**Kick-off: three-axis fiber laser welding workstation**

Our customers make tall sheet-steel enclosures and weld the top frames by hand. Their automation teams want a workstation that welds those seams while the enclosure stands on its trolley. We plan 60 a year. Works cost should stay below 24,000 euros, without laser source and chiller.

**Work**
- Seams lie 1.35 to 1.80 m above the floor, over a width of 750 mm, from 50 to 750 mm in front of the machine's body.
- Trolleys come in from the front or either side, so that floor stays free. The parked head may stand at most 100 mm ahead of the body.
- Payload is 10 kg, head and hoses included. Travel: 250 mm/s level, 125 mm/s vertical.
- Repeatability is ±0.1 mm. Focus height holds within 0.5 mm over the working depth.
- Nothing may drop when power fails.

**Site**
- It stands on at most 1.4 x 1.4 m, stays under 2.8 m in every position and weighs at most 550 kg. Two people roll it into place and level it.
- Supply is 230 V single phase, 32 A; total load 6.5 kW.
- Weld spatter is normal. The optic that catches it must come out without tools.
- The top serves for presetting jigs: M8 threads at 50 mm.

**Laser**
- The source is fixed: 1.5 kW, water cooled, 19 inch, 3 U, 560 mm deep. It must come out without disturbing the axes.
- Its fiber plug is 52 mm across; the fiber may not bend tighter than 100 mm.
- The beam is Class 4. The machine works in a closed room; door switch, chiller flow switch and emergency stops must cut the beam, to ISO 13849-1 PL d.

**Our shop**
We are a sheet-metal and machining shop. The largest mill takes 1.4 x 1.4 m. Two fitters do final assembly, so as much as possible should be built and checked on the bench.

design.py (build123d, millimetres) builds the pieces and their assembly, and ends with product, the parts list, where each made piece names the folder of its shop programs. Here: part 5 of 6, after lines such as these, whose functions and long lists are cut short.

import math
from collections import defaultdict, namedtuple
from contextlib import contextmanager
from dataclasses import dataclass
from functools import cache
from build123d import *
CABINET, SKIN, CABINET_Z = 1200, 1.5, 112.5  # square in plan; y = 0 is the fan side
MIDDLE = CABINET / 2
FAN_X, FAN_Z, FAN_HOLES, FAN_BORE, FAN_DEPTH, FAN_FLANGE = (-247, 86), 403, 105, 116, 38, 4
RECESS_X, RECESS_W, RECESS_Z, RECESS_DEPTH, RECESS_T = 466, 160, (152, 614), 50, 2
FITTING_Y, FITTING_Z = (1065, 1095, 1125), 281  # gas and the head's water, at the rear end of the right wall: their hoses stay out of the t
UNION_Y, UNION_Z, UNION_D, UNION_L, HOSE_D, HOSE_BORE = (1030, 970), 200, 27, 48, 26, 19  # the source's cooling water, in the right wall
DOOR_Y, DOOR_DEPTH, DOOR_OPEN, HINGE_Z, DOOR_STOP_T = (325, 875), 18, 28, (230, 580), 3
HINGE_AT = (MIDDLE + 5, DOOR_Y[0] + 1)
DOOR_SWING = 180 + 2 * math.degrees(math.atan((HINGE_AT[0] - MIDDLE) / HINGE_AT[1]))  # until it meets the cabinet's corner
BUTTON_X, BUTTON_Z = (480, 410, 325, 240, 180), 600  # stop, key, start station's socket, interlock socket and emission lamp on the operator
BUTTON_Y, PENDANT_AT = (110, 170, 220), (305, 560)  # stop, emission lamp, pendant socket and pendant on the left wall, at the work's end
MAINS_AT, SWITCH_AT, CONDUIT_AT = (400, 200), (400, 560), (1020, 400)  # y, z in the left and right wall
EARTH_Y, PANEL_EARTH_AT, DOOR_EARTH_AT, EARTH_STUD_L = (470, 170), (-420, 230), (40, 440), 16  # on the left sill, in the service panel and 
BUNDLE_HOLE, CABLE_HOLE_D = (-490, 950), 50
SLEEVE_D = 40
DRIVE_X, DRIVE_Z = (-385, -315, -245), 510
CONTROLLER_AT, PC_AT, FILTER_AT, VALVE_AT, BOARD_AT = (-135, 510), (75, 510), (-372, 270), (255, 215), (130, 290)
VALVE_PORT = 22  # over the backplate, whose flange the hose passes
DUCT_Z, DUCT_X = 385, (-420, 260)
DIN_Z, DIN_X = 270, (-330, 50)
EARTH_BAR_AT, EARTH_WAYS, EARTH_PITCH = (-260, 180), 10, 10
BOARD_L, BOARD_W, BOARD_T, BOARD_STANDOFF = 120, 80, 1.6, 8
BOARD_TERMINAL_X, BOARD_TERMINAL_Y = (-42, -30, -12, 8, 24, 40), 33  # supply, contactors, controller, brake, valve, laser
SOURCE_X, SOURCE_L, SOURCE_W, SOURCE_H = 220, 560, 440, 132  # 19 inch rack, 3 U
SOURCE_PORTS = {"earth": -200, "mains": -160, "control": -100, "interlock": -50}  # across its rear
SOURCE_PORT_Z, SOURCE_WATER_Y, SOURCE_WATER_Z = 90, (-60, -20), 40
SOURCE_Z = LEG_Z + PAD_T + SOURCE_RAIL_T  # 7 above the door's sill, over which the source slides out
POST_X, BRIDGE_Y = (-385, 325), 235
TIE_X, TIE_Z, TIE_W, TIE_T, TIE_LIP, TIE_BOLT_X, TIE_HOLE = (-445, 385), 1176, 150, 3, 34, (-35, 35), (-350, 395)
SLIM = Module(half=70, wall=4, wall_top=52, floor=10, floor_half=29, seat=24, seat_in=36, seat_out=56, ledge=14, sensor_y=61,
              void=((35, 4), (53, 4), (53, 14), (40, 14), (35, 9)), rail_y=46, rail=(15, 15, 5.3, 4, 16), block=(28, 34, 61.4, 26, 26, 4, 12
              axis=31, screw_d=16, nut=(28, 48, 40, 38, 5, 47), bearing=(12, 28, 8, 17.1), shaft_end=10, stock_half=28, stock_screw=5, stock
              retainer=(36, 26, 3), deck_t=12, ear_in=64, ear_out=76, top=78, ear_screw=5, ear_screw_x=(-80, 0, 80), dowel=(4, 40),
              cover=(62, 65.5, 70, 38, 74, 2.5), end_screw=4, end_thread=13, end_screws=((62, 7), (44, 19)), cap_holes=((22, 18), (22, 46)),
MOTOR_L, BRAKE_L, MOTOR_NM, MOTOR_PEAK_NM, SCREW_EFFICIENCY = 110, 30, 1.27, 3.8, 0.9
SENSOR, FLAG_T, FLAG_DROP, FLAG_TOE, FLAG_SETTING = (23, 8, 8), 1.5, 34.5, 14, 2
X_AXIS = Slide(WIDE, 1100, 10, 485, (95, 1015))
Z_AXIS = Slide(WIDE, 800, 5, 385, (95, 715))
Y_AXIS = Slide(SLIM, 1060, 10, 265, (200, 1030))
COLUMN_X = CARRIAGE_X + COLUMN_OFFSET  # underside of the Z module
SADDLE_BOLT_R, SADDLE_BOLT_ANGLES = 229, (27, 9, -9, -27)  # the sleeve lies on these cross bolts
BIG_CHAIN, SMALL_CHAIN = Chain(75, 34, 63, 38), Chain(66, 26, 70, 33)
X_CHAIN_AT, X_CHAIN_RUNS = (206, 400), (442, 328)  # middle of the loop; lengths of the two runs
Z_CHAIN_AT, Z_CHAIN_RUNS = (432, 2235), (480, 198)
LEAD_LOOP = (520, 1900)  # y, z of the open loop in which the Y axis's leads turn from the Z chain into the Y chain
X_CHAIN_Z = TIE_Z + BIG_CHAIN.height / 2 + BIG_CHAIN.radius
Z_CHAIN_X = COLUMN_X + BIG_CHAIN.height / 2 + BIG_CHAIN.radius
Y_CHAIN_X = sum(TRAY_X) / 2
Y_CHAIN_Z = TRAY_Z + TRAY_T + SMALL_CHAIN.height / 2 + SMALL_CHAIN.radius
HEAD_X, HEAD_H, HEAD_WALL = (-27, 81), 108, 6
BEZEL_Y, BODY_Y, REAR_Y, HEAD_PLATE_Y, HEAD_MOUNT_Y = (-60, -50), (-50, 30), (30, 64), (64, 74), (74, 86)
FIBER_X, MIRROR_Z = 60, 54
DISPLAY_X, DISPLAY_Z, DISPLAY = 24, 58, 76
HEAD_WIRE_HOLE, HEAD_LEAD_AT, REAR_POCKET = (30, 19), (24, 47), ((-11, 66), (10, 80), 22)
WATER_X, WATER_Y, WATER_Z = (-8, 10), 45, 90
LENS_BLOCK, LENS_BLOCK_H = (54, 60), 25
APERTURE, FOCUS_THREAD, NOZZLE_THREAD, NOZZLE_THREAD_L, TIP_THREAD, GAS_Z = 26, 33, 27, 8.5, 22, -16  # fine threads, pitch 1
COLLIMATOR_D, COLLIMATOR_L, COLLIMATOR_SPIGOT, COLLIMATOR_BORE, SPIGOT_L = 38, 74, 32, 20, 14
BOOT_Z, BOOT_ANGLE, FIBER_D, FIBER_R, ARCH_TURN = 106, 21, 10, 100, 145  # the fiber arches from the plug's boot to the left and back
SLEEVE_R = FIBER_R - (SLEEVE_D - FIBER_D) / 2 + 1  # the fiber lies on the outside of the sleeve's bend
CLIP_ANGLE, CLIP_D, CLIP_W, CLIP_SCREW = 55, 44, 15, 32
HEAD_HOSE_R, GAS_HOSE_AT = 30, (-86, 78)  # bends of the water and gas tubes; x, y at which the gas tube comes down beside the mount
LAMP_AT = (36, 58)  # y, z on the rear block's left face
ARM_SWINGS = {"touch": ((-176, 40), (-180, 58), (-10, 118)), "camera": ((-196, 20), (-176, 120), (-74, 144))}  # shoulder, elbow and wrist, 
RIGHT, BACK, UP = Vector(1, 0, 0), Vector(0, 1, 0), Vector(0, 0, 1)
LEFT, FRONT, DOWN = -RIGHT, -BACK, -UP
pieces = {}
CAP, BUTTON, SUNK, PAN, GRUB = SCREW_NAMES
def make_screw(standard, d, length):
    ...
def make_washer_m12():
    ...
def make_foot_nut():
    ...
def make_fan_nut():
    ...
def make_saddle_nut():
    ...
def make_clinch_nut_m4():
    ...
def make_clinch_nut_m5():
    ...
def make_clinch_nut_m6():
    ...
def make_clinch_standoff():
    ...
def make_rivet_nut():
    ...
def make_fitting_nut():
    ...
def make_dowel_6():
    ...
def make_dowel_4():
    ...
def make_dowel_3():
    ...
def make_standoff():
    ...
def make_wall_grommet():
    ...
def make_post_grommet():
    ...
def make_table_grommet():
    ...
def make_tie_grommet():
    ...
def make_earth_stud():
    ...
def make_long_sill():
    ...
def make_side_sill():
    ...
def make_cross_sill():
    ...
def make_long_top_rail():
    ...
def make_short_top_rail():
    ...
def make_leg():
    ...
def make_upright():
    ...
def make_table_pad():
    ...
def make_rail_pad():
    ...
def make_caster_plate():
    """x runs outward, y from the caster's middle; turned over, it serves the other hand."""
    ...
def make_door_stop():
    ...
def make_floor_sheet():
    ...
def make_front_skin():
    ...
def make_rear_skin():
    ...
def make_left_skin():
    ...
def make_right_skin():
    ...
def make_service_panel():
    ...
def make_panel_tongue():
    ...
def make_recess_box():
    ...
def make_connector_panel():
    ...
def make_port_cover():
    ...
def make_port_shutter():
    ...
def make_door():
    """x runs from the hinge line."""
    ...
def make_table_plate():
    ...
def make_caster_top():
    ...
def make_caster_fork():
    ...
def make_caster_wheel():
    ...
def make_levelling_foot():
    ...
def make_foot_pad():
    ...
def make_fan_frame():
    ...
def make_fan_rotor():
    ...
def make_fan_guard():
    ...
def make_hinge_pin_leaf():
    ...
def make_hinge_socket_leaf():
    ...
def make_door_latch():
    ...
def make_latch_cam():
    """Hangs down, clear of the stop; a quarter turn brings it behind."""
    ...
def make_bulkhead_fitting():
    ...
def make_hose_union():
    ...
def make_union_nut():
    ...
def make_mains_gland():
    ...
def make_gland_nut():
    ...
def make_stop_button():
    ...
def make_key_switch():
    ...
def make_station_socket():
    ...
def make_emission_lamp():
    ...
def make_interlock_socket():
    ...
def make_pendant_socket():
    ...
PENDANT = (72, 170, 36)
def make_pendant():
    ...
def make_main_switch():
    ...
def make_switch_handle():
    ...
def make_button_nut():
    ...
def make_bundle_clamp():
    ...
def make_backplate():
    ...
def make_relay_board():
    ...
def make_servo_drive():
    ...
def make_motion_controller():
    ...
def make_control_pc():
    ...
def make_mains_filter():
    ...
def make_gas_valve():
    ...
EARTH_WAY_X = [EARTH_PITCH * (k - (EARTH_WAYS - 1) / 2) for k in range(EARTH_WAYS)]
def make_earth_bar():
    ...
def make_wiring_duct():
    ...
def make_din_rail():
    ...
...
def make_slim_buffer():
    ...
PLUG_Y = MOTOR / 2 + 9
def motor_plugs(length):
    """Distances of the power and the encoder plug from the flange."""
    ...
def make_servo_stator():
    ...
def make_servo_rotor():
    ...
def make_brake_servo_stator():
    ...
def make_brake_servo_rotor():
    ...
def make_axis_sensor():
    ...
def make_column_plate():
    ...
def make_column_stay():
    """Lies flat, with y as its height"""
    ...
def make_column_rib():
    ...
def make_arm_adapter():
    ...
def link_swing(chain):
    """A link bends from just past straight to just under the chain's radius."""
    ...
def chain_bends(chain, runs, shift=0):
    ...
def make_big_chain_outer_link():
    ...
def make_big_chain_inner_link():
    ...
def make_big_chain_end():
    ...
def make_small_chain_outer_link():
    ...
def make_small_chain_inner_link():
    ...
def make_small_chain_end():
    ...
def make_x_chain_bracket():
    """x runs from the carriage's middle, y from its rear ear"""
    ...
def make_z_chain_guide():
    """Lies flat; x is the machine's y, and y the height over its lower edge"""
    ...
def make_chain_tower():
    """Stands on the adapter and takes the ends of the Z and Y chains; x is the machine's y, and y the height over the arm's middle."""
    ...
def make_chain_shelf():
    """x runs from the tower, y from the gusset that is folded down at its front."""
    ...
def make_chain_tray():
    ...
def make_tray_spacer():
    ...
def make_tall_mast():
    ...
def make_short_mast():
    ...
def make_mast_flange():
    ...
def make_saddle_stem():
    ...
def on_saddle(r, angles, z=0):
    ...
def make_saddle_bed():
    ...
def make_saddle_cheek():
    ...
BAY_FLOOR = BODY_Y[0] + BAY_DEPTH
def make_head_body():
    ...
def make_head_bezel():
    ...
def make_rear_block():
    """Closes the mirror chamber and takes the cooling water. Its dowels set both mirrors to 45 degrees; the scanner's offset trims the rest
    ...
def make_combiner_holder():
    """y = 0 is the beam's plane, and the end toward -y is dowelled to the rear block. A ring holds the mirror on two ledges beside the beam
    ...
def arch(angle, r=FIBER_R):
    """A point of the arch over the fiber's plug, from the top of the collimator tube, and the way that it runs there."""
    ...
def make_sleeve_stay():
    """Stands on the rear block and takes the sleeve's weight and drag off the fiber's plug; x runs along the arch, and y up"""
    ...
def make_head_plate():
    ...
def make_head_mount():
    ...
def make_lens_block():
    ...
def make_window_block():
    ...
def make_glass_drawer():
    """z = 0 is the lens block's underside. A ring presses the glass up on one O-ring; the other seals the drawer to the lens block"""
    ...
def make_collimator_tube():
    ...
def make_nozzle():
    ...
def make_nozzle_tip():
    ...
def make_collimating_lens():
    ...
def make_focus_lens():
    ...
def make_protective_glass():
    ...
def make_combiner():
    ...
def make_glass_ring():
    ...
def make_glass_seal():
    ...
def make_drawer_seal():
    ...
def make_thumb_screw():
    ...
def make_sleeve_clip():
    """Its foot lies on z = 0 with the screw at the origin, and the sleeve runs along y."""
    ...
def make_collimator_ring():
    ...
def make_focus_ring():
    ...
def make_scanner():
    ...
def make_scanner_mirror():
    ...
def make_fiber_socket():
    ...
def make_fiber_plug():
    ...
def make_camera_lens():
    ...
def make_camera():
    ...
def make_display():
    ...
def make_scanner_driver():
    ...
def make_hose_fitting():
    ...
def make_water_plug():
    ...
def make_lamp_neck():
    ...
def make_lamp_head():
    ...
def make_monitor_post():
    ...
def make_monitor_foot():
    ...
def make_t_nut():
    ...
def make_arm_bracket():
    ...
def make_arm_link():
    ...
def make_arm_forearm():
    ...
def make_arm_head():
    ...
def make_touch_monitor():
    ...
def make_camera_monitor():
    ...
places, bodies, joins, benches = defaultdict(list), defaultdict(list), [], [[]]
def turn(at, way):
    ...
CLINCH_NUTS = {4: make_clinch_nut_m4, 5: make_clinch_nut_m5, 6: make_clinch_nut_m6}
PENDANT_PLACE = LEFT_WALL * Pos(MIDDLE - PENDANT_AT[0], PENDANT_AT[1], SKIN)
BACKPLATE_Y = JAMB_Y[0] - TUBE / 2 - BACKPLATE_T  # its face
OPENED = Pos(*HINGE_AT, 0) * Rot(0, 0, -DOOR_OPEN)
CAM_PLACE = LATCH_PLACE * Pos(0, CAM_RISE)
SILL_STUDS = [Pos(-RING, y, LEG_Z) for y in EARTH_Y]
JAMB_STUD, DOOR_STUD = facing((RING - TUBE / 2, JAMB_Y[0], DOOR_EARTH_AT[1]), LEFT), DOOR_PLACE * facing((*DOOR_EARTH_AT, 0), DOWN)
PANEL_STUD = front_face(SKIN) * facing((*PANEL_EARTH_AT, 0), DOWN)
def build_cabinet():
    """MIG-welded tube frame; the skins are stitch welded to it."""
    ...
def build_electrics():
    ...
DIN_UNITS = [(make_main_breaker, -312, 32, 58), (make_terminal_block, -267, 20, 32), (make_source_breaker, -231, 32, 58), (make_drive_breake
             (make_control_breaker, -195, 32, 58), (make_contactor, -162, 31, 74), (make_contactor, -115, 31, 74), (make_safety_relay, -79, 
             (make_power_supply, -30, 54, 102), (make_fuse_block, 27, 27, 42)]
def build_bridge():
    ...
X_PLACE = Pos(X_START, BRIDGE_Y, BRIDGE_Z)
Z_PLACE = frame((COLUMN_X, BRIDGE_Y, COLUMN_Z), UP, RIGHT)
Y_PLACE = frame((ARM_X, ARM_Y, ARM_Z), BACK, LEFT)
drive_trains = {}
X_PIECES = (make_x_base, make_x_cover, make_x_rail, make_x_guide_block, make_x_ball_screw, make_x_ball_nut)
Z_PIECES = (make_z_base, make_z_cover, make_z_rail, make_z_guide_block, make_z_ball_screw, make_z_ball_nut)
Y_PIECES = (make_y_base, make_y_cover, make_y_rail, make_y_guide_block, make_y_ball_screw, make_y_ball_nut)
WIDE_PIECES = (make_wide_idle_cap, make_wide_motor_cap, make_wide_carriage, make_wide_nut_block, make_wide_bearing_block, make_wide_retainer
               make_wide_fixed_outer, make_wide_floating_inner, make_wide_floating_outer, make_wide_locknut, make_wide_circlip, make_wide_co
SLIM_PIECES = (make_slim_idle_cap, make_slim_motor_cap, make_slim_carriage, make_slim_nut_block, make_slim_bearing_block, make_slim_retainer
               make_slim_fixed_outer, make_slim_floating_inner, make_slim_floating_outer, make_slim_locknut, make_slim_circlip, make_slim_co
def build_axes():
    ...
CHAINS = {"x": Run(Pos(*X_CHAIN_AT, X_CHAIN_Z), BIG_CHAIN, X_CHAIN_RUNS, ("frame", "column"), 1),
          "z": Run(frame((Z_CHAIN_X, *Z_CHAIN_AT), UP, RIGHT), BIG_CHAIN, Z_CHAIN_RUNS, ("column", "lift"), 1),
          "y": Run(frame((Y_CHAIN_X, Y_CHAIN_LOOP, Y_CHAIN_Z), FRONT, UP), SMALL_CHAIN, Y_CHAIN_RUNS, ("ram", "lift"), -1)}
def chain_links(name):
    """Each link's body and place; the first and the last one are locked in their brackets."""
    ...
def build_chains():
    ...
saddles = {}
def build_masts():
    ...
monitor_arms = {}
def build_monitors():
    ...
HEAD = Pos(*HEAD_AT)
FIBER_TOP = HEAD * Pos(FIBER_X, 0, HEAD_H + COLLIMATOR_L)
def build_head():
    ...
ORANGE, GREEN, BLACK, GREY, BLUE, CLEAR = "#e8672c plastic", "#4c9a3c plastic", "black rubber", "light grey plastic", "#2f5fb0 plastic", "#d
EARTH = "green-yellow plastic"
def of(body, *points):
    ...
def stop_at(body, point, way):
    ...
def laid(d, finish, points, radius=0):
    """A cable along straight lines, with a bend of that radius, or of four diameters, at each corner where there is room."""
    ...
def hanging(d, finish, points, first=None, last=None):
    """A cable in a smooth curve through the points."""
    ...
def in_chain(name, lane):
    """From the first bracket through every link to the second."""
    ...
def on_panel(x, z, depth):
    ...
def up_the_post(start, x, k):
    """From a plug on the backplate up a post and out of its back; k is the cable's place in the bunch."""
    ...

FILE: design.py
def axis_cables():
    plug = {name: [(train["flange"] * Pos(0, PLUG_Y + 7, -z)).position for z in motor_plugs(MOTOR_L + BRAKE_L * (name == "z"))] for name, train in drive_trains.items()}
    kinds = lambda k: ((7, ORANGE, on_panel(DRIVE_X[k] - 12, DRIVE_Z - 44, 152)), (6, GREEN, on_panel(DRIVE_X[k] + 10, DRIVE_Z - 48, 152)),
                       (3, BLACK, on_panel(CONTROLLER_AT[0] - 57, CONTROLLER_AT[1] - 43 + 40 * k, 44)))
    lead = lambda at, a, *xs: [(at * Pos(x, a.module.half - a.module.wall - 2.5, a.module.slot_z)).position for x in xs]
    cables = []
    for k, (d, finish, start) in enumerate(kinds(2)):
        if k < 2:
            p = plug["x"][k]
            end = of("frame", (430, 335, 1110), (p.X, 335, 1215), (p.X, 335, p.Z), p)
        else:
            end = of("frame", (420, 337.5, 1110), (500, 337.5, 1215), *lead(X_PLACE, X_AXIS, X_AXIS.length + 40, X_AXIS.sensors[0]))
        cables.append(laid(d, finish, up_the_post(start, POST_X[1], 2 * k) + end))
    for k, (d, finish, start) in enumerate(kinds(1) + kinds(0)):
        lane, rise = 10 * k - 25, -225 - 9 * (k % 2)
        y, hole_x = X_CHAIN_AT[1] + lane, TIE_HOLE[0] + 8 * (k % 2)
        way = up_the_post(start, POST_X[0], k)
        way += of("frame", (hole_x, TIE_HOLE[1] + 0.8 * lane, way[-1][1].Z), (hole_x, TIE_HOLE[1] + 0.8 * lane, X_CHAIN_Z - BIG_CHAIN.radius))
        way += in_chain("x", lane) + of("column", (rise, y, X_CHAIN_Z + BIG_CHAIN.radius), (rise, y, 1480))
        if k < 2:
            p = plug["z"][k]
            way += of("column", (-192, y, 1640), (-192, y, 2120), (p.X, 340 + 10 * k, 2190), (p.X, 340 + 10 * k, p.Z), p)
        elif k == 2:
            top = lead(Z_PLACE, Z_AXIS, Z_AXIS.length + 26, Z_AXIS.sensors[0])
            way += of("column", (-184, y, 1640), (-184, y, 2120), (-184, 300, top[0].Z), (-184, top[0].Y, top[0].Z), *top)
        else:
            lane = 14 * (k - 4)
            way += of("column", (COLUMN_X + BIG_CHAIN.height / 2, Z_CHAIN_AT[0] + lane, 1640)) + in_chain("z", -lane)[:-1]
            level, x = Y_CHAIN_Z + SMALL_CHAIN.radius, Z_CHAIN_X + BIG_CHAIN.radius
            back, bottom = LEAD_LOOP[0] - lane, LEAD_LOOP[1] + lane
            way += of("lift", (x, Z_CHAIN_AT[0] + lane, bottom), (Y_CHAIN_X + lane, back, bottom), (Y_CHAIN_X + lane, back, level))
            way += in_chain("y", lane)[::-1]
            low = Y_CHAIN_Z - SMALL_CHAIN.radius
            if k < 5:
                p = plug["y"][k - 3]
                way += of("ram", (Y_CHAIN_X + lane, 1020, low), (p.X, p.Y, low), p)
            else:
                slot = [(Y_PLACE * Pos(u, SLIM.half - 2, SLIM.slot_z)).position for u in (Y_AXIS.slot[1] - 30, Y_AXIS.sensors[0])]
                way += of("ram", (Y_CHAIN_X + lane, 1020, low), (-42, 1056, low), (-42, 1056, 1662), (slot[0].X, 1030, 1662), (slot[0].X, 995, 1662), *slot)
        cables.append(laid(d, finish, way))
    for at, a, body in ((X_PLACE, X_AXIS, "frame"), (Z_PLACE, Z_AXIS, "column"), (Y_PLACE, Y_AXIS, "ram")):  # on from sensor to sensor
        for first, second in zip(a.sensors, a.sensors[1:]):
            cables.append(laid(3, BLACK, of(body, *((at * Pos(x, a.module.sensor_y, a.module.ledge + 2)).position for x in (first + SENSOR[0] / 2, second - SENSOR[0] / 2)))))
    return cables


def beside(point, dx):
    return point + RIGHT * dx


def ducted(d, finish, a, b):
    """From one unit on the backplate to another: in front of neighbours, and else through the duct."""
    ya, yb = min(a.Y - 8 * d, 195), min(b.Y - 8 * d, 195)
    duct = [(a.X, ya, DUCT_Z), (a.X, BACKPLATE_Y - 16, DUCT_Z), (b.X, BACKPLATE_Y - 16, DUCT_Z), (b.X, yb, DUCT_Z)]
    near = [(a.X, min(ya, yb), a.Z), (b.X, min(ya, yb), b.Z)]
    return laid(d, finish, of("frame", a, *([(a.X, ya, a.Z), *duct, (b.X, yb, b.Z)] if abs(a.X - b.X) > 90 else near), b))


def away(d, finish, a, z, *points):
    """Out of the bay, round the backplate's right edge."""
    return laid(d, finish, of("frame", a, (a.X, 135, a.Z), (a.X + 40, 135, z), (340, 135, z), *points))


UPPER, LOWER = ([on_panel(x, DIN_Z + side * up, depth) for _, x, up, depth in DIN_UNITS] for side in (1, -1))  # the terminals of the units on the rail
CONTROLLER_PORT, PC_PORT = on_panel(CONTROLLER_AT[0] + 55, CONTROLLER_AT[1] - 40, 46), on_panel(PC_AT[0] - 80, PC_AT[1] - 55, 62)
SOURCE_REAR = SOURCE_X - SOURCE_LUG + 12


def into_sleeve(a, b):
    return [(BUNDLE_HOLE[0] + a, BUNDLE_HOLE[1] + b, z) for z in (500, 620)]


def source_lead(z, lane, port):
    end = Vector(SOURCE_REAR - 20, MIDDLE + port, SOURCE_Z + SOURCE_PORT_Z)
    return (340, lane, z), (-160, lane, z), (-160, end.Y, end.Z), end


def to_source(d, finish, start, z, lane, port):
    return away(d, finish, start, z, *source_lead(z, lane, port))


def to_left_wall(a, y, k):
    """In front of the backplate to a button, lamp or socket in the left wall."""
    front = 84 + 7 * k
    return laid(5, GREY, of("frame", a, (a.X, front, a.Z), (-530, front, a.Z), (-530, y, 480), (-530, y, BUTTON_Z), (34 - MIDDLE, y, BUTTON_Z)))


def earth_cables(cord_end):
    tip = lambda stud, over=0: (stud * Pos(0, 0, EARTH_STUD_L + over)).position
    own, shared = SILL_STUDS
    feed, line_filter, *drives, supply, source = (on_panel(EARTH_BAR_AT[0] + x, EARTH_BAR_AT[1], 12) for x in EARTH_WAY_X[:7])
    cables = [laid(5, EARTH, of("frame", cord_end, cord_end + Vector(0, 40, -50), tip(own, 200), tip(own))),
              laid(5, EARTH, of("frame", feed, (feed.X, 130, feed.Z), (feed.X - 80, 130, 188), tip(shared, 28), tip(shared))),
              laid(4, EARTH, of("frame", tip(PANEL_STUD), tip(PANEL_STUD, 70), tip(PANEL_STUD, 90) + UP * 200, tip(shared, 260), tip(shared))),
              hanging(4, EARTH, of("frame", tip(JAMB_STUD), tip(JAMB_STUD, 16) + Vector(0, 30, -50), tip(JAMB_STUD) + Vector(15, 55, -110))
                      + of("door", tip(DOOR_STUD, 25) + DOWN * 50, tip(DOOR_STUD)), LEFT, turn(OPENED, RIGHT))]
    ends = [(5, line_filter, on_panel(FILTER_AT[0], FILTER_AT[1] - 36, 45)), (3, supply, beside(LOWER[8], -16)),
            *((3, way, on_panel(x - 12, DRIVE_Z - 74, 140)) for way, x in zip(drives, DRIVE_X))]
    for d, a, b in ends:
        front = min(b.Y - 8 * d, 150)
        cables.append(laid(d, EARTH, of("frame", a, (a.X, front, a.Z), (b.X, front, b.Z), b)))
    return cables + [to_source(5, EARTH, source, 362, 334, SOURCE_PORTS["earth"])]

def mains_cables():
    breaker, terminals, source_in, drives_in, control_in, first_in, second_in = UPPER[:7]
    inlet, _, source, drives, control, first, second, _, supply = LOWER[:9]
    line_filter = on_panel(FILTER_AT[0], FILTER_AT[1] + 36, 45)
    gland, switch = Vector(-MIDDLE, *MAINS_AT), Vector(40 - MIDDLE, *SWITCH_AT)
    cord_end = switch + DOWN * 30
    cables = [laid(14, GREY, of("frame", (-1240, 720, 7), (-810, 420, 7), (-720, gland.Y, 7), (-720, gland.Y, gland.Z), (-525, gland.Y, gland.Z), (-525, gland.Y, 380),
                                (switch.X, switch.Y, 460), cord_end)), *earth_cables(cord_end)]
    cables.append(laid(11, BLACK, of("frame", switch + UP * 30, switch + UP * 80, (-505, 300, switch.Z + 80), (-505, 150, switch.Z), (-505, 150, inlet.Z), (inlet.X, 150, inlet.Z), inlet)))
    cables += [ducted(8, BLACK, breaker, line_filter), ducted(8, BLACK, beside(line_filter, 14), beside(terminals, -18)),
               ducted(4, BLACK, beside(terminals, 14), control_in), ducted(4, BLACK, control, supply),
               ducted(8, BLACK, terminals, first_in), ducted(8, BLACK, first, second_in), ducted(7, BLACK, second, source_in), ducted(5, BLACK, beside(second, -10), drives_in),
               to_source(11, BLACK, source, 372, 345, SOURCE_PORTS["mains"]),
               *(ducted(5, BLACK, beside(drives, 5 * k - 5), on_panel(x - 12, DRIVE_Z + 16, 152)) for k, x in enumerate(DRIVE_X))]
    for k, x in enumerate(FAN_X):  # with a plug each, and slack for taking the panel off
        a = beside(control, 10 * k - 5)
        cables.append(laid(4, BLACK, of("frame", a, (a.X, 110, a.Z), (x, 110, 180), (x, 80, FAN_Z - 54), (x, SKIN + FAN_DEPTH, FAN_Z - 54))))
    return cables


def safety_cables():
    first, second, safety, _, fuses = UPPER[5:]
    inputs, port = LOWER[7], CONTROLLER_PORT
    rear = lambda x, z: [(340, 1080, z), (x, 1080, BUTTON_Z), (x, CABINET - 34, BUTTON_Z)]
    stop, key, station, socket, lamp = BUTTON_X
    cables = [away(5, GREY, a, z, *rear(x, z)) for x, a, z in ((stop, beside(inputs, -7), 330), (station + 5, port + DOWN * 17, 346), (station - 5, inputs, 322),
                                                               (socket, beside(inputs, 7), 314), (lamp, port + DOWN * 23, 354))]
    cables += [to_left_wall(a, y, k) for k, (a, y) in enumerate(zip((beside(inputs, -7) + DOWN * 6, port + UP * 7, inputs + DOWN * 6), BUTTON_Y))]
    cables.append(to_left_wall(port + UP * 21, BUTTON_Y[2] + 6, 3))  # the pendant's handwheel
    plug, heel = Vector(-MIDDLE - 4, BUTTON_Y[2], BUTTON_Z), (PENDANT_PLACE * Pos(0, -PENDANT[1] / 2 - 20, PENDANT[2] / 2)).position
    cables.append(hanging(14, BLACK, of("frame", plug, plug + Vector(-60, 0, -70), plug + Vector(-50, -10, -380), (heel.X - 10, 260, 130), heel + Vector(0, 5, -230), heel), LEFT, UP))
    for k in (0, 1):  # each channel of the source's interlock has a lead of its own, by way of the key switch
        x, z = key + 10 * k - 5, 338 + 64 * k
        cables += [away(4, GREY, beside(safety, 8 * k - 4) + UP * 6, z, *rear(x, z)),
                   laid(4, GREY, of("frame", *(Vector(p) + DOWN * 6 for p in reversed(rear(x, z + 2))), *source_lead(z - 4, 380 + 8 * k, SOURCE_PORTS["interlock"] + 10 * k - 5)))]
    switched = on_panel(BOARD_AT[0] + BOARD_TERMINAL_X[1], BOARD_AT[1] + BOARD_TERMINAL_Y, 22)
    cables += [ducted(4, BLUE, beside(safety, -8), beside(first, 18)), ducted(4, BLUE, beside(safety, -4), beside(second, 18)),  # coils and mirror contacts
               ducted(3, BLUE, beside(fuses, 18), beside(first, 11)), ducted(3, BLUE, beside(LOWER[5], 11), beside(second, 11)), ducted(3, BLUE, beside(LOWER[6], 11), switched),  # third poles
               ducted(3, BLUE, beside(safety, 6), port + UP * 35),  # status, and the drives' quick stop
               *(ducted(3, BLUE, beside(safety, 9), on_panel(x + 10, DRIVE_Z + 8, 152)) for x in DRIVE_X)]
    return cables


def control_cables():
    safety, supply, fuses = UPPER[7:]
    controller, pc = CONTROLLER_PORT, PC_PORT
    board = [on_panel(BOARD_AT[0] + x, BOARD_AT[1] + BOARD_TERMINAL_Y, 22) for x in BOARD_TERMINAL_X]
    cables = [ducted(5, BLUE, supply, beside(fuses, -16)),
              *(ducted(3, BLUE, beside(fuses, 7 * k - 8), end) for k, end in enumerate((controller, safety, pc, board[0]))),
              *(laid(4, GREY, of("frame", on_panel(x + 10, DRIVE_Z + 22, 152), on_panel(x + 10, DRIVE_Z + 22, 185), on_panel(controller.X, DRIVE_Z + 12 * k, 185),
                                 on_panel(controller.X, DRIVE_Z + 12 * k, 46))) for k, x in enumerate(DRIVE_X)),
              ducted(4, GREY, controller + UP * 14, board[2]), ducted(4, GREY, controller + UP * 28, beside(pc, 14)),
              ducted(3, BLUE, board[3], on_panel(DRIVE_X[1] - 12, DRIVE_Z - 60, 152)), ducted(3, BLUE, board[4], on_panel(*VALVE_AT, 60)),
              to_source(5, GREY, board[5], 352, 358, SOURCE_PORTS["control"] - 5), to_source(6, GREY, controller + DOWN * 10, 392, 368, SOURCE_PORTS["control"] + 5)]
    cables += [away(7, GREY, beside(pc, 30), 430, (340, 780, 430), (-300, 780, 500), *into_sleeve(-12, 0)),  # the head's signals and supply
               away(5, BLUE, beside(LOWER[9], -12), 420, (340, 770, 420), (-300, 770, 490), *into_sleeve(0, -13))]
    return cables


def monitor_cables():
    """Picture and supply leads, in spiral wrap from the wall up to the table, and hung in a tie under each arm's link, with a loop for its elbow."""
    wall = Vector(MIDDLE, *CONDUIT_AT)
    wrap = [wall + RIGHT * 8, wall + Vector(34, -30, -70), Vector(630, 910, 290), Vector(628, 850, 400), Vector(630, 770, 600), Vector(628, 700, 694), Vector(620, 650, 748)]
    cables = [hanging(20, BLACK, of("frame", *wrap), RIGHT, UP)]
    for k, arm in enumerate(monitor_arms.values()):
        for n, (d, start) in enumerate(((6, beside(PC_PORT, 50 + 14 * k)), (4, beside(LOWER[9], 12 * k)))):
            lane = Vector(0, 7 * n - 3, 8 * k - 4)
            shoulder, elbow, _ = arm["pivots"]
            end, tied = (arm["back"] * Pos(72 - 12 * n, -14 - 66 * k, 0)).position, shoulder + (elbow - shoulder) * 0.35 + Vector(0, -7 * n, -58)
            inside = away(d, BLACK, start, wall.Z + lane.Z, Vector(340, *CONDUIT_AT) + lane, wall + lane)
            way = of("frame", *(p + lane for p in wrap), (626 + 8 * k, 620 + 7 * n, 820)) + of(arm["links"][1], tied) + of(arm["links"][3], end + Vector(16, -80, -105 + 20 * k), end + Vector(0, -36, -20), end)
            cables.append({**inside, "through": inside["through"] + hanging(d, BLACK, way, RIGHT, BACK)["through"]})
    return cables


def cabinet_hoses():
    cables = [hanging(FIBER_D, "#e0c020 plastic", of("frame", (SOURCE_REAR - 40, MIDDLE + 150, SOURCE_Z + 70), (-290, 790, 260), (-440, 900, 400), into_sleeve(0, 0)[1]), LEFT, UP)]  # fiber
    loops = ([(720, 990, 120), (800, 930, 20), (900, 930, 13), (990, 1060, 13), (1015, 1280, 13), (975, 1425, 13), (905, 1525, 13)],
             [(715, 910, 150), (725, 800, 40), (815, 740, 13), (925, 815, 13), (1015, 1000, 13), (1050, 1310, 13), (1035, 1600, 13)])
    for k, (finish, y, port, loop) in enumerate(zip(("#c0242c plastic", BLACK), UNION_Y, SOURCE_WATER_Y, loops)):  # the source's water: to its ports, and over the floor to the chiller
        inside, outside = (Vector(MIDDLE + side * UNION_L, y, UNION_Z) for side in (-1, 1))
        lane, end = -250 + 45 * k, Vector(SOURCE_REAR - 25, MIDDLE + port, SOURCE_Z + SOURCE_WATER_Z)
        cables += [laid(HOSE_D, finish, of("frame", inside, (lane, y, UNION_Z), (lane, end.Y, end.Z), end)), hanging(HOSE_D, finish, of("frame", outside, *loop), RIGHT)]
    fittings = [Vector(MIDDLE - 16, y, FITTING_Z) for y in FITTING_Y]
    valve = on_panel(*VALVE_AT, VALVE_PORT)
    cables.append(laid(6, BLUE, of("frame", fittings[0], *((RECESS_X, y, z) for y, z in ((FITTING_Y[0], FITTING_Z), (FITTING_Y[0], 500), (150, 500), (150, FITTING_Z))), (360, 200, valve.Z), (330, valve.Y, valve.Z), beside(valve, 27))))
    cables.append(laid(6, BLUE, of("frame", beside(valve, -27), beside(valve, -70), (valve.X - 70, 170, 190), (320, 170, 190), (320, 230, 500), (320, 860, 500), *into_sleeve(12, 0))))
    cables += [laid(6, CLEAR, of("frame", p, (530, p.Y, FITTING_Z), (530, p.Y, 500), (-400, p.Y, 500), *into_sleeve(-6, 20 * k - 10))) for k, p in enumerate(fittings[1:])]
    for fitting, finish, (bend, *coupler), tail in ((fittings[1], CLEAR, ((648, 1092, 240), (656, 1086, 183), (658, 1085, 143)), ((678, 1099, 70), (728, 1169, 14), (758, 1329, 3))),
                                                    (fittings[2], BLACK, ((646, 1133, 256), (656, 1147, 215), (660, 1159, 178)), ((678, 1205, 105), (688, 1309, 40), (648, 1449, 3)))):
        way = Vector(coupler[1]) - Vector(coupler[0])  # the head's water, by push-in couplers to the chiller
        cables += [hanging(6, CLEAR, of("frame", fitting + RIGHT * 32, bend, coupler[0]), RIGHT, way), laid(13, BLACK, of("frame", *coupler)),
                   hanging(6, finish, of("frame", coupler[1], *tail), way, BACK)]
    return cables


def head_cables():
    """The sleeve hangs in two loops, each at least a tenth longer than the widest span that the axes give it. From the clip to the plug the fiber doesn't move."""
    over = lambda name: [(saddles[name] * Pos(p)).position for p in on_saddle(SADDLE_BOLT_R + 3.5 + SLEEVE_D / 2, SADDLE_BOLT_ANGLES)]
    on_arch = lambda angle, r: ((FIBER_TOP * Pos(arch(angle, r)[0])).position, arch(angle, r)[1])
    points = of("frame", *((*BUNDLE_HOLE, z) for z in (620, 700, 780)), (-478, 965, 1000), (-520, 1010, 1300), (-575, 1040, 1540), *over("short"), (-510, 630, 1645), (-430, 530, 1645))
    points += of("column", (-345, 485, 1715), (-312, 540, 1850), (-308, 660, 1990), (-295, 670, 2140), (-262, 570, 2225), (-226, 420, 2275), *over("tall"),
                 (-206, -166, 2252), (-190, -322, 2162), (-186, -386, 2046))
    points += of("ram", (-184, -360, 1948), (-176, -276, 1892), (-176, -164, 1898), (-172, -66, 1968), (-150, -46, 2068), (-94, -64, 2108))
    held = [on_arch(angle, SLEEVE_R) for angle in (CLIP_ANGLE, BOOT_ANGLE + 7)]
    sleeve = hanging(SLEEVE_D, "#1d2030 plastic", points + of("ram", held[0][0]), last=-held[0][1])
    sleeve["through"].append(stop_at("ram", held[1][0], -held[1][1]))
    (boot, out), (clipped, onward) = on_arch(BOOT_ANGLE, FIBER_R), on_arch(CLIP_ANGLE, FIBER_R)
    cables = [sleeve, hanging(FIBER_D, "#1d2030 plastic", of("ram", boot, clipped), out, onward)]
    mouth = on_arch(BOOT_ANGLE + 7, SLEEVE_R - 10)[0]
    at = lambda *p: (HEAD * Pos(p)).position
    camera_top, elbow_top = HEAD_H + 120, HEAD_H + COLLIMATOR_L + 58
    ends = [(6, BLACK, at(14, -8, camera_top + 18)), (4, BLACK, at(-12, -8, camera_top + 12)),
            (6, CLEAR, at(FIBER_X - 21, 0, elbow_top)), (6, CLEAR, at(WATER_X[1], WATER_Y, HEAD_H + 16))]
    for size, finish, end in ends:
        cables.append(hanging(size, finish, of("ram", mouth, (end.X, end.Y, mouth.Z - 60), end), DOWN, DOWN))
    cables.append(hanging(7, BLACK, of("ram", mouth, at(22, 36, 240), at(*HEAD_LEAD_AT, HEAD_H + 20), at(*HEAD_LEAD_AT, HEAD_H - 20)), DOWN, DOWN))
    cables.append(laid(6, CLEAR, of("ram", at(FIBER_X + 21, 0, elbow_top), at(FIBER_X + 21, 0, elbow_top + 32), at(FIBER_X + 10, 66, elbow_top + 32), at(WATER_X[0], 72, elbow_top - 10),
                                    at(WATER_X[0], WATER_Y, elbow_top - 60), at(WATER_X[0], WATER_Y, HEAD_H + 16)), HEAD_HOSE_R))
    gas = -LENS_BLOCK_H + GAS_Z
    cables.append(laid(6, CLEAR, of("ram", mouth, at(-10, 56, 280), at(*GAS_HOSE_AT, 200), at(*GAS_HOSE_AT, gas), at(0, GAS_HOSE_AT[1], gas),
                                    at(0, LENS_BLOCK[1] / 2 + 16, gas)), HEAD_HOSE_R))
    lamp_x, (lamp_y, lamp_z) = HEAD_X[0] - 7, LAMP_AT
    cables.append(laid(3, BLACK, of("ram", mouth, at(-10, 44, 280), at(lamp_x, lamp_y, 200), at(lamp_x, lamp_y, lamp_z + 5.5))))
    cables.append(laid(1, GREY, of("ram", at(DISPLAY_X, BAY_FLOOR - BOARD_STANDOFF - BOARD_T, 40), at(DISPLAY_X, BEZEL_Y[0] + 8, 40))))  # the display's ribbon
    wire_x, wire_z = HEAD_WIRE_HOLE
    for start, bend in ((at(*HEAD_LEAD_AT, HEAD_H - 20), at(*HEAD_LEAD_AT, 50)), (at(FIBER_X, 56, MIRROR_Z), at(52, 57, 40))):  # supply and scanner, to the driver board
        cables.append(laid(3, GREY, of("ram", start, bend, at(wire_x, 57, wire_z), at(wire_x, BAY_FLOOR - 16, wire_z), at(52, BAY_FLOOR - 16, 40))))
    return cables


def wiring():
    return mains_cables() + safety_cables() + control_cables() + axis_cables() + monitor_cables() + cabinet_hoses() + head_cables()


def slide_joint(name, a, on_body, moves, at, axis):
    return {"name": name, "type": "slide", "on": on_body, "moves": moves, "at": list((at * Pos(a.carriage, 0, a.module.seat)).position), "axis": list(axis), "range": travel(a)}


def travel(a):
    """The Y carriage stands still while its module slides, so there the ram comes out as the carriage nears the motor."""
    return [a.first - a.carriage, a.last - a.carriage]


def screw_joint(name, a, on_body, at):
    return {"name": name + " screw", "type": "hinge", "on": on_body, "moves": name + " screw", "at": list((at * Pos(a.stocks[1], 0, a.module.axis)).position),
            "axis": [round(v) for v in turn(at, RIGHT)]}


def thrust(a, torque):
    return round(2 * math.pi * torque * SCREW_EFFICIENCY / (a.lead / 1000))


def chain_joints(name):
    at, chain, runs = CHAINS[name][:3]
    links, (least, most) = chain_links(name), link_swing(chain)
    swings = [(-0.5, most)] + [(least, most)] * len(links)  # the first link soon meets the bracket's seat
    return [{"name": body, "type": "hinge", "on": before, "moves": body, "at": list(place.position), "axis": [round(v) for v in turn(at, FRONT)],
             "range": [round(end - bend, 1) for end in swing], "limp": True}
            for (before, _), (body, place), bend, swing in zip(links, links[1:], chain_bends(chain, runs)[1:], swings)]


def arm_joints(name):
    """The arm's friction hinges hold the monitor where it is put."""
    arm = monitor_arms[name]
    return [{"name": link, "type": "hinge", "on": arm["links"][k], "moves": link, "at": list(arm["pivots"][k]), "axis": [0, 0, 1], "range": list(ARM_SWINGS[name][k]),
             "holds_by": arm["copies"][k:k + 2]} for k, link in enumerate(arm["links"][1:])]


def chain_loops(name):
    """Both studs of the second bracket: together they keep the last link from swinging."""
    at, chain, _, ends, _ = CHAINS[name]
    body, place = chain_links(name)[-1]
    return [{"between": [body, ends[1]], "at": list((place * Pos(x, 0, 0)).position), "axis": [round(v) for v in turn(at, FRONT)]} for x in (chain.pitch, chain.pitch / 2)]


def chain_pose(name, value):
    _, chain, runs, _, sense = CHAINS[name]
    bends = list(enumerate(zip(chain_bends(chain, runs, sense * value), chain_bends(chain, runs))))
    return {f"{name} chain {k}": round(now - drawn, 3) for k, (now, drawn) in bends[2:-2]}


def job(*strokes):
    steps, now = [], defaultdict(int)
    for goal, seconds, steady in strokes:
        count = math.ceil(max((abs(end - now[name]) / CHAINS[name].chain.pitch for name, end in goal.items() if name in CHAINS), default=1))
        clock = [k / count if steady else math.acos(1 - 2 * k / count) / math.pi for k in range(count + 1)]
        for k in range(1, count + 1):
            move = {name: round(now[name] + (end - now[name]) * k / count, 2) for name, end in goal.items()}
            links = {link: angle for name in goal if name in CHAINS for link, angle in chain_pose(name, move[name]).items()}
            steps.append({"move": move | links, "seconds": round(seconds * (clock[k] - clock[k - 1]), 3), "steady": True})
        now.update(goal)
    return steps


SLIDES = {"x": X_AXIS, "z": Z_AXIS, "y": Y_AXIS}

if __name__ == "__main__":
    for build in (build_cabinet, build_electrics, build_bridge, build_axes, build_chains, build_masts, build_monitors, build_head):
        build()
    assembly = Compound(children=[
        *[at * make_long_sill() for at in places["Long sill"]],  # Long sill
        *[at * make_side_sill() for at in places["Side sill"]],  # Side sill
        *[at * make_cross_sill() for at in places["Cross sill"]],  # Cross sill
        *[at * make_leg() for at in places["Leg"]],  # Leg
        *[at * make_upright() for at in places["Upright"]],  # Upright
        *[at * make_rail_pad() for at in places["Rail pad"]],  # Rail pad
        *[at * make_long_top_rail() for at in places["Long top rail"]],  # Long top rail
        *[at * make_short_top_rail() for at in places["Short top rail"]],  # Short top rail
        *[at * make_table_pad() for at in places["Table pad"]],  # Table pad
        *[at * make_caster_plate() for at in places["Caster plate"]],  # Caster plate
        *[at * make_door_stop() for at in places["Door stop"]],  # Door stop
        *[at * make_earth_stud() for at in places["Earth stud"]],  # Earth stud
        *[at * make_floor_sheet() for at in places["Floor sheet"]],  # Floor sheet
        *[at * make_front_skin() for at in places["Front skin"]],  # Front skin
        *[at * make_recess_box() for at in places["Recess box"]],  # Recess box
        *[at * make_clinch_nut_m4() for at in places["Clinch nut M4"]],  # Clinch nut M4
        *[at * make_left_skin() for at in places["Left skin"]],  # Left skin
        *[at * make_right_skin() for at in places["Right skin"]],  # Right skin
        *[at * make_rear_skin() for at in places["Rear skin"]],  # Rear skin
        *[at * make_hinge_pin_leaf() for at in places["Hinge pin leaf"]],  # Hinge pin leaf
        *[at * make_hinge_socket_leaf() for at in places["Hinge socket leaf"]],  # Hinge socket leaf
        *[at * make_door() for at in places["Door"]],  # Door
        *[at * make_door_latch() for at in places["Door latch"]],  # Door latch
        *[at * make_latch_cam() for at in places["Latch cam"]],  # Latch cam
        *[at * make_rivet_nut() for at in places["Rivet nut"]],  # Rivet nut
        *[at * make_caster_top() for at in places["Caster top"]],  # Caster top
        *[at * make_caster_fork() for at in places["Caster fork"]],  # Caster fork
        *[at * make_caster_wheel() for at in places["Caster wheel"]],  # Caster wheel
        *[at * make_levelling_foot() for at in places["Levelling foot"]],  # Levelling foot
        *[at * make_foot_pad() for at in places["Foot pad"]],  # Foot pad
        *[at * make_foot_nut() for at in places["Foot nut"]],  # Foot nut
        *[at * make_source_rail() for at in places["Source rail"]],  # Source rail
        *[at * make_clinch_nut_m6() for at in places["Clinch nut M6"]],  # Clinch nut M6
        *[at * make_laser_source() for at in places["Laser source"]],  # Laser source
        *[at * make_backplate() for at in places["Backplate"]],  # Backplate
        *[at * make_clinch_standoff() for at in places["Clinch standoff"]],  # Clinch standoff
        *[at * make_servo_drive() for at in places["Servo drive"]],  # Servo drive
        *[at * make_motion_controller() for at in places["Motion controller"]],  # Motion controller
        *[at * make_control_pc() for at in places["Control PC"]],  # Control PC
        *[at * make_mains_filter() for at in places["Mains filter"]],  # Mains filter
        *[at * make_gas_valve() for at in places["Gas valve"]],  # Gas valve
        *[at * make_earth_bar() for at in places["Earth bar"]],  # Earth bar
        *[at * make_wiring_duct() for at in places["Wiring duct"]],  # Wiring duct
        *[at * make_din_rail() for at in places["DIN rail"]],  # DIN rail
        *[at * make_main_breaker() for at in places["Main breaker"]],  # Main breaker
        *[at * make_terminal_block() for at in places["Terminal block"]],  # Terminal block
        *[at * make_source_breaker() for at in places["Source breaker"]],  # Source breaker
        *[at * make_drive_breaker() for at in places["Drive breaker"]],  # Drive breaker
        *[at * make_control_breaker() for at in places["Control breaker"]],  # Control breaker
        *[at * make_contactor() for at in places["Contactor"]],  # Contactor
        *[at * make_safety_relay() for at in places["Safety relay"]],  # Safety relay
        *[at * make_power_supply() for at in places["Power supply"]],  # Power supply
        *[at * make_fuse_block() for at in places["Fuse block"]],  # Fuse block
        *[at * make_relay_board() for at in places["Relay board"]],  # Relay board
        *[at * make_stop_button() for at in places["Stop button"]],  # Stop button
        *[at * make_key_switch() for at in places["Key switch"]],  # Key switch
        *[at * make_station_socket() for at in places["Station socket"]],  # Station socket
        *[at * make_interlock_socket() for at in places["Interlock socket"]],  # Interlock socket
        *[at * make_emission_lamp() for at in places["Emission lamp"]],  # Emission lamp
        *[at * make_pendant_socket() for at in places["Pendant socket"]],  # Pendant socket
        *[at * make_pendant() for at in places["Pendant"]],  # Pendant
        *[at * make_button_nut() for at in places["Button nut"]],  # Button nut
        *[at * make_main_switch() for at in places["Main switch"]],  # Main switch
        *[at * make_switch_handle() for at in places["Switch handle"]],  # Switch handle
        *[at * make_mains_gland() for at in places["Mains gland"]],  # Mains gland
        *[at * make_gland_nut() for at in places["Gland nut"]],  # Gland nut
        *[at * make_wall_grommet() for at in places["Wall grommet"]],  # Wall grommet
        *[at * make_connector_panel() for at in places["Connector panel"]],  # Connector panel
        *[at * make_bulkhead_fitting() for at in places["Bulkhead fitting"]],  # Bulkhead fitting
        *[at * make_fitting_nut() for at in places["Fitting nut"]],  # Fitting nut
        *[at * make_hose_union() for at in places["Hose union"]],  # Hose union
        *[at * make_union_nut() for at in places["Union nut"]],  # Union nut
        *[at * make_port_cover() for at in places["Port cover"]],  # Port cover
        *[at * make_port_shutter() for at in places["Port shutter"]],  # Port shutter
        *[at * make_service_panel() for at in places["Service panel"]],  # Service panel
        *[at * make_panel_tongue() for at in places["Panel tongue"]],  # Panel tongue
        *[at * make_fan_frame() for at in places["Fan frame"]],  # Fan frame
        *[at * make_fan_rotor() for at in places["Fan rotor"]],  # Fan rotor
        *[at * make_fan_guard() for at in places["Fan guard"]],  # Fan guard
        *[at * make_fan_nut() for at in places["Fan nut"]],  # Fan nut
        *[at * make_table_plate() for at in places["Table plate"]],  # Table plate
        *[at * make_table_grommet() for at in places["Table grommet"]],  # Table grommet
        *[at * make_bundle_clamp() for at in places["Bundle clamp"]],  # Bundle clamp
        *[at * make_post_foot() for at in places["Post foot"]],  # Post foot
        *[at * make_post() for at in places["Post"]],  # Post
        *[at * make_post_cap() for at in places["Post cap"]],  # Post cap
        *[at * make_post_gusset() for at in places["Post gusset"]],  # Post gusset
        *[at * make_post_grommet() for at in places["Post grommet"]],  # Post grommet
        *[at * make_washer_m12() for at in places["Washer M12"]],  # Washer M12
        *[at * make_tie() for at in places["Tie"]],  # Tie
        *[at * make_clinch_nut_m5() for at in places["Clinch nut M5"]],  # Clinch nut M5
        *[at * make_tie_grommet() for at in places["Tie grommet"]],  # Tie grommet
        *[at * make_x_base() for at in places["X base"]],  # X base
        *[at * make_axis_sensor() for at in places["Axis sensor"]],  # Axis sensor
        *[at * make_x_rail() for at in places["X rail"]],  # X rail
        *[at * make_x_guide_block() for at in places["X guide block"]],  # X guide block
        *[at * make_x_ball_screw() for at in places["X ball screw"]],  # X ball screw
        *[at * make_x_ball_nut() for at in places["X ball nut"]],  # X ball nut
        *[at * make_wide_nut_block() for at in places["Wide nut block"]],  # Wide nut block
        *[at * make_wide_bearing_block() for at in places["Wide bearing block"]],  # Wide bearing block
        *[at * make_wide_fixed_inner() for at in places["Wide fixed inner"]],  # Wide fixed inner
        *[at * make_wide_fixed_outer() for at in places["Wide fixed outer"]],  # Wide fixed outer
        *[at * make_wide_retainer() for at in places["Wide retainer"]],  # Wide retainer
        *[at * make_wide_locknut() for at in places["Wide locknut"]],  # Wide locknut
        *[at * make_wide_floating_inner() for at in places["Wide floating inner"]],  # Wide floating inner
        *[at * make_wide_floating_outer() for at in places["Wide floating outer"]],  # Wide floating outer
        *[at * make_wide_circlip() for at in places["Wide circlip"]],  # Wide circlip
        *[at * make_wide_carriage() for at in places["Wide carriage"]],  # Wide carriage
        *[at * make_sensor_flag() for at in places["Sensor flag"]],  # Sensor flag
        *[at * make_dowel_6() for at in places["Dowel 6"]],  # Dowel 6
        *[at * make_wide_coupling() for at in places["Wide coupling"]],  # Wide coupling
        *[at * make_wide_idle_cap() for at in places["Wide idle cap"]],  # Wide idle cap
        *[at * make_wide_buffer() for at in places["Wide buffer"]],  # Wide buffer
        *[at * make_wide_motor_cap() for at in places["Wide motor cap"]],  # Wide motor cap
        *[at * make_servo_stator() for at in places["Servo stator"]],  # Servo stator
        *[at * make_servo_rotor() for at in places["Servo rotor"]],  # Servo rotor
        *[at * make_x_cover() for at in places["X cover"]],  # X cover
        *[at * make_z_base() for at in places["Z base"]],  # Z base
        *[at * make_z_rail() for at in places["Z rail"]],  # Z rail
        *[at * make_z_guide_block() for at in places["Z guide block"]],  # Z guide block
        *[at * make_z_ball_screw() for at in places["Z ball screw"]],  # Z ball screw
        *[at * make_z_ball_nut() for at in places["Z ball nut"]],  # Z ball nut
        *[at * make_brake_servo_stator() for at in places["Brake servo stator"]],  # Brake servo stator
        *[at * make_brake_servo_rotor() for at in places["Brake servo rotor"]],  # Brake servo rotor
        *[at * make_z_cover() for at in places["Z cover"]],  # Z cover
        *[at * make_column_plate() for at in places["Column plate"]],  # Column plate
        *[at * make_column_stay() for at in places["Column stay"]],  # Column stay
        *[at * make_column_rib() for at in places["Column rib"]],  # Column rib
        *[at * make_y_base() for at in places["Y base"]],  # Y base
        *[at * make_y_rail() for at in places["Y rail"]],  # Y rail
        *[at * make_y_guide_block() for at in places["Y guide block"]],  # Y guide block
        *[at * make_y_ball_screw() for at in places["Y ball screw"]],  # Y ball screw
        *[at * make_y_ball_nut() for at in places["Y ball nut"]],  # Y ball nut
        *[at * make_slim_nut_block() for at in places["Slim nut block"]],  # Slim nut block
        *[at * make_slim_bearing_block() for at in places["Slim bearing block"]],  # Slim bearing block
        *[at * make_slim_fixed_inner() for at in places["Slim fixed inner"]],  # Slim fixed inner
        *[at * make_slim_fixed_outer() for at in places["Slim fixed outer"]],  # Slim fixed outer
        *[at * make_slim_retainer() for at in places["Slim retainer"]],  # Slim retainer
        *[at * make_slim_locknut() for at in places["Slim locknut"]],  # Slim locknut
        *[at * make_slim_floating_inner() for at in places["Slim floating inner"]],  # Slim floating inner
        *[at * make_slim_floating_outer() for at in places["Slim floating outer"]],  # Slim floating outer
        *[at * make_slim_circlip() for at in places["Slim circlip"]],  # Slim circlip
        *[at * make_slim_carriage() for at in places["Slim carriage"]],  # Slim carriage
        *[at * make_dowel_4() for at in places["Dowel 4"]],  # Dowel 4
        *[at * make_slim_coupling() for at in places["Slim coupling"]],  # Slim coupling
        *[at * make_slim_idle_cap() for at in places["Slim idle cap"]],  # Slim idle cap
        *[at * make_slim_buffer() for at in places["Slim buffer"]],  # Slim buffer
        *[at * make_slim_motor_cap() for at in places["Slim motor cap"]],  # Slim motor cap
        *[at * make_y_cover() for at in places["Y cover"]],  # Y cover
        *[at * make_arm_adapter() for at in places["Arm adapter"]],  # Arm adapter
        *[at * make_x_chain_bracket() for at in places["X chain bracket"]],  # X chain bracket
        *[at * make_big_chain_end() for at in places["Big chain end"]],  # Big chain end
        *[at * make_big_chain_outer_link() for at in places["Big chain outer link"]],  # Big chain outer link
        *[at * make_big_chain_inner_link() for at in places["Big chain inner link"]],  # Big chain inner link
        *[at * make_z_chain_guide() for at in places["Z chain guide"]],  # Z chain guide
        *[at * make_chain_tower() for at in places["Chain tower"]],  # Chain tower
        *[at * make_chain_shelf() for at in places["Chain shelf"]],  # Chain shelf
        *[at * make_tray_spacer() for at in places["Tray spacer"]],  # Tray spacer
        *[at * make_chain_tray() for at in places["Chain tray"]],  # Chain tray
        *[at * make_small_chain_end() for at in places["Small chain end"]],  # Small chain end
        *[at * make_small_chain_outer_link() for at in places["Small chain outer link"]],  # Small chain outer link
        *[at * make_small_chain_inner_link() for at in places["Small chain inner link"]],  # Small chain inner link
        *[at * make_mast_flange() for at in places["Mast flange"]],  # Mast flange
        *[at * make_tall_mast() for at in places["Tall mast"]],  # Tall mast
        *[at * make_saddle_stem() for at in places["Saddle stem"]],  # Saddle stem
        *[at * make_saddle_bed() for at in places["Saddle bed"]],  # Saddle bed
        *[at * make_saddle_cheek() for at in places["Saddle cheek"]],  # Saddle cheek
        *[at * make_saddle_nut() for at in places["Saddle nut"]],  # Saddle nut
        *[at * make_short_mast() for at in places["Short mast"]],  # Short mast
        *[at * make_monitor_foot() for at in places["Monitor foot"]],  # Monitor foot
        *[at * make_monitor_post() for at in places["Monitor post"]],  # Monitor post

        *[at * make_t_nut() for at in places["T-nut"]],  # T-nut
        *[at * make_arm_bracket() for at in places["Arm bracket"]],  # Arm bracket
        *[at * make_arm_link() for at in places["Arm link"]],  # Arm link
        *[at * make_arm_forearm() for at in places["Arm forearm"]],  # Arm forearm
        *[at * make_arm_head() for at in places["Arm head"]],  # Arm head
        *[at * make_camera_monitor() for at in places["Camera monitor"]],  # Camera monitor
        *[at * make_touch_monitor() for at in places["Touch monitor"]],  # Touch monitor
        *[at * make_head_mount() for at in places["Head mount"]],  # Head mount
        *[at * make_head_body() for at in places["Head body"]],  # Head body
        *[at * make_rear_block() for at in places["Rear block"]],  # Rear block
        *[at * make_dowel_3() for at in places["Dowel 3"]],  # Dowel 3
        *[at * make_combiner_holder() for at in places["Combiner holder"]],  # Combiner holder
        *[at * make_combiner() for at in places["Combiner"]],  # Combiner
        *[at * make_glass_ring() for at in places["Glass ring"]],  # Glass ring
        *[at * make_scanner() for at in places["Scanner"]],  # Scanner
        *[at * make_scanner_mirror() for at in places["Scanner mirror"]],  # Scanner mirror
        *[at * make_water_plug() for at in places["Water plug"]],  # Water plug
        *[at * make_hose_fitting() for at in places["Hose fitting"]],  # Hose fitting
        *[at * make_head_plate() for at in places["Head plate"]],  # Head plate
        *[at * make_standoff() for at in places["Standoff"]],  # Standoff
        *[at * make_scanner_driver() for at in places["Scanner driver"]],  # Scanner driver
        *[at * make_head_bezel() for at in places["Head bezel"]],  # Head bezel
        *[at * make_display() for at in places["Display"]],  # Display
        *[at * make_lens_block() for at in places["Lens block"]],  # Lens block
        *[at * make_focus_lens() for at in places["Focus lens"]],  # Focus lens
        *[at * make_focus_ring() for at in places["Focus ring"]],  # Focus ring
        *[at * make_window_block() for at in places["Window block"]],  # Window block
        *[at * make_glass_drawer() for at in places["Glass drawer"]],  # Glass drawer
        *[at * make_protective_glass() for at in places["Protective glass"]],  # Protective glass
        *[at * make_glass_seal() for at in places["Glass seal"]],  # Glass seal
        *[at * make_drawer_seal() for at in places["Drawer seal"]],  # Drawer seal
        *[at * make_thumb_screw() for at in places["Thumb screw"]],  # Thumb screw
        *[at * make_nozzle() for at in places["Nozzle"]],  # Nozzle
        *[at * make_nozzle_tip() for at in places["Nozzle tip"]],  # Nozzle tip
        *[at * make_sleeve_stay() for at in places["Sleeve stay"]],  # Sleeve stay
        *[at * make_sleeve_clip() for at in places["Sleeve clip"]],  # Sleeve clip
        *[at * make_collimator_tube() for at in places["Collimator tube"]],  # Collimator tube
        *[at * make_collimating_lens() for at in places["Collimating lens"]],  # Collimating lens
        *[at * make_collimator_ring() for at in places["Collimator ring"]],  # Collimator ring
        *[at * make_fiber_socket() for at in places["Fiber socket"]],  # Fiber socket
        *[at * make_fiber_plug() for at in places["Fiber plug"]],  # Fiber plug
        *[at * make_camera_lens() for at in places["Camera lens"]],  # Camera lens
        *[at * make_camera() for at in places["Camera"]],  # Camera
        *[at * make_lamp_neck() for at in places["Lamp neck"]],  # Lamp neck
        *[at * make_lamp_head() for at in places["Lamp head"]],  # Lamp head
        *[at * make_screw(BUTTON, 4, 10) for at in places["Button screw M4x10"]],  # Button screw M4x10
        *[at * make_screw(BUTTON, 5, 8) for at in places["Button screw M5x8"]],  # Button screw M5x8
        *[at * make_screw(BUTTON, 5, 12) for at in places["Button screw M5x12"]],  # Button screw M5x12
        *[at * make_screw(BUTTON, 6, 12) for at in places["Button screw M6x12"]],  # Button screw M6x12
        *[at * make_screw(BUTTON, 6, 14) for at in places["Button screw M6x14"]],  # Button screw M6x14
        *[at * make_screw(BUTTON, 8, 12) for at in places["Button screw M8x12"]],  # Button screw M8x12
        *[at * make_screw(CAP, 3, 6) for at in places["Cap screw M3x6"]],  # Cap screw M3x6
        *[at * make_screw(CAP, 3, 8) for at in places["Cap screw M3x8"]],  # Cap screw M3x8
        *[at * make_screw(CAP, 3, 12) for at in places["Cap screw M3x12"]],  # Cap screw M3x12
        *[at * make_screw(CAP, 3, 16) for at in places["Cap screw M3x16"]],  # Cap screw M3x16
        *[at * make_screw(CAP, 4, 12) for at in places["Cap screw M4x12"]],  # Cap screw M4x12
        *[at * make_screw(CAP, 4, 16) for at in places["Cap screw M4x16"]],  # Cap screw M4x16
        *[at * make_screw(CAP, 4, 50) for at in places["Cap screw M4x50"]],  # Cap screw M4x50
        *[at * make_screw(CAP, 5, 12) for at in places["Cap screw M5x12"]],  # Cap screw M5x12
        *[at * make_screw(CAP, 5, 16) for at in places["Cap screw M5x16"]],  # Cap screw M5x16
        *[at * make_screw(CAP, 5, 20) for at in places["Cap screw M5x20"]],  # Cap screw M5x20
        *[at * make_screw(CAP, 5, 40) for at in places["Cap screw M5x40"]],  # Cap screw M5x40
        *[at * make_screw(CAP, 5, 45) for at in places["Cap screw M5x45"]],  # Cap screw M5x45
        *[at * make_screw(CAP, 5, 65) for at in places["Cap screw M5x65"]],  # Cap screw M5x65
        *[at * make_screw(CAP, 6, 10) for at in places["Cap screw M6x10"]],  # Cap screw M6x10
        *[at * make_screw(CAP, 6, 20) for at in places["Cap screw M6x20"]],  # Cap screw M6x20
        *[at * make_screw(CAP, 6, 20) for at in places["Cap screw M6x20 black"]],  # Cap screw M6x20 black
        *[at * make_screw(CAP, 6, 50) for at in places["Cap screw M6x50"]],  # Cap screw M6x50
        *[at * make_screw(CAP, 8, 12) for at in places["Cap screw M8x12"]],  # Cap screw M8x12
        *[at * make_screw(CAP, 8, 16) for at in places["Cap screw M8x16"]],  # Cap screw M8x16
        *[at * make_screw(CAP, 8, 25) for at in places["Cap screw M8x25"]],  # Cap screw M8x25
        *[at * make_screw(CAP, 8, 30) for at in places["Cap screw M8x30"]],  # Cap screw M8x30
        *[at * make_screw(CAP, 12, 30) for at in places["Cap screw M12x30"]],  # Cap screw M12x30
        *[at * make_screw(SUNK, 3, 12) for at in places["Countersunk screw M3x12"]],  # Countersunk screw M3x12
        *[at * make_screw(SUNK, 4, 20) for at in places["Countersunk screw M4x20"]],  # Countersunk screw M4x20
        *[at * make_screw(SUNK, 6, 16) for at in places["Countersunk screw M6x16"]],  # Countersunk screw M6x16
        *[at * make_screw(SUNK, 8, 20) for at in places["Countersunk screw M8x20"]],  # Countersunk screw M8x20
        *[at * make_screw(SUNK, 8, 25) for at in places["Countersunk screw M8x25"]],  # Countersunk screw M8x25
        *[at * make_screw(PAN, 3, 6) for at in places["Pan screw M3x6"]],  # Pan screw M3x6
        *[at * make_screw(PAN, 4, 6) for at in places["Pan screw M4x6"]],  # Pan screw M4x6
        *[at * make_screw(PAN, 4, 8) for at in places["Pan screw M4x8"]],  # Pan screw M4x8
        *[at * make_screw(PAN, 4, 10) for at in places["Pan screw M4x10"]],  # Pan screw M4x10
        *[at * make_screw(PAN, 4, 16) for at in places["Pan screw M4x16"]],  # Pan screw M4x16
        *[at * make_screw(PAN, 5, 12) for at in places["Pan screw M5x12"]],  # Pan screw M5x12
        *[at * make_screw(GRUB, 4, 5) for at in places["Set screw M4x5"]],  # Set screw M4x5
        *[at * make_screw(GRUB, 4, 6) for at in places["Set screw M4x6"]],  # Set screw M4x6
        *[at * make_screw(GRUB, 4, 10) for at in places["Set screw M4x10"]],  # Set screw M4x10
        *[at * make_screw(GRUB, 5, 6) for at in places["Set screw M5x6"]],  # Set screw M5x6
    ])

    product = {
        "name": "Three-axis fiber laser welding workstation",
        "yearly": 60,
        "pieces": pieces,
        "bodies": bodies,
        "joins": joins,
        "joints": [
            slide_joint("x", X_AXIS, "frame", "column", X_PLACE, RIGHT),
            slide_joint("z", Z_AXIS, "column", "lift", Z_PLACE, UP),
            slide_joint("y", Y_AXIS, "lift", "ram", Y_PLACE, FRONT),
            screw_joint("x", X_AXIS, "frame", X_PLACE),
            screw_joint("z", Z_AXIS, "column", Z_PLACE),
            screw_joint("y", Y_AXIS, "ram", Y_PLACE),
            {"name": "door", "type": "hinge", "on": "frame", "moves": "door", "at": [*HINGE_AT, HINGE_Z[0]], "axis": [0, 0, -1], "range": [-DOOR_OPEN, round(DOOR_SWING - DOOR_OPEN, 2)],
             "holds_by": "hand"},
            {"name": "latch", "type": "hinge", "on": "door", "moves": "latch", "at": list(CAM_PLACE.position), "axis": list(turn(CAM_PLACE, UP)), "range": [0, 90],
             "after": {"door": -DOOR_OPEN}, "holds_by": ["Latch cam-1", "Door latch-1"]},
            *(joint for name in monitor_arms for joint in arm_joints(name)),
            *(joint for name in CHAINS for joint in chain_joints(name)),
        ],
        "loops": [loop for name in CHAINS for loop in chain_loops(name)],
        "stops": [*({"joint": name, "at": end, "between": [drive_trains[name]["carriage"], stop]} for name, a in SLIDES.items() for end, stop in zip(travel(a), drive_trains[name]["buffers"])),
                  {"joint": "door", "at": -DOOR_OPEN, "between": ["Door-1", "Door stop-1"]},
                  {"joint": "door", "at": round(DOOR_SWING - DOOR_OPEN, 2), "between": ["Door-1", "Front skin-1"]}],
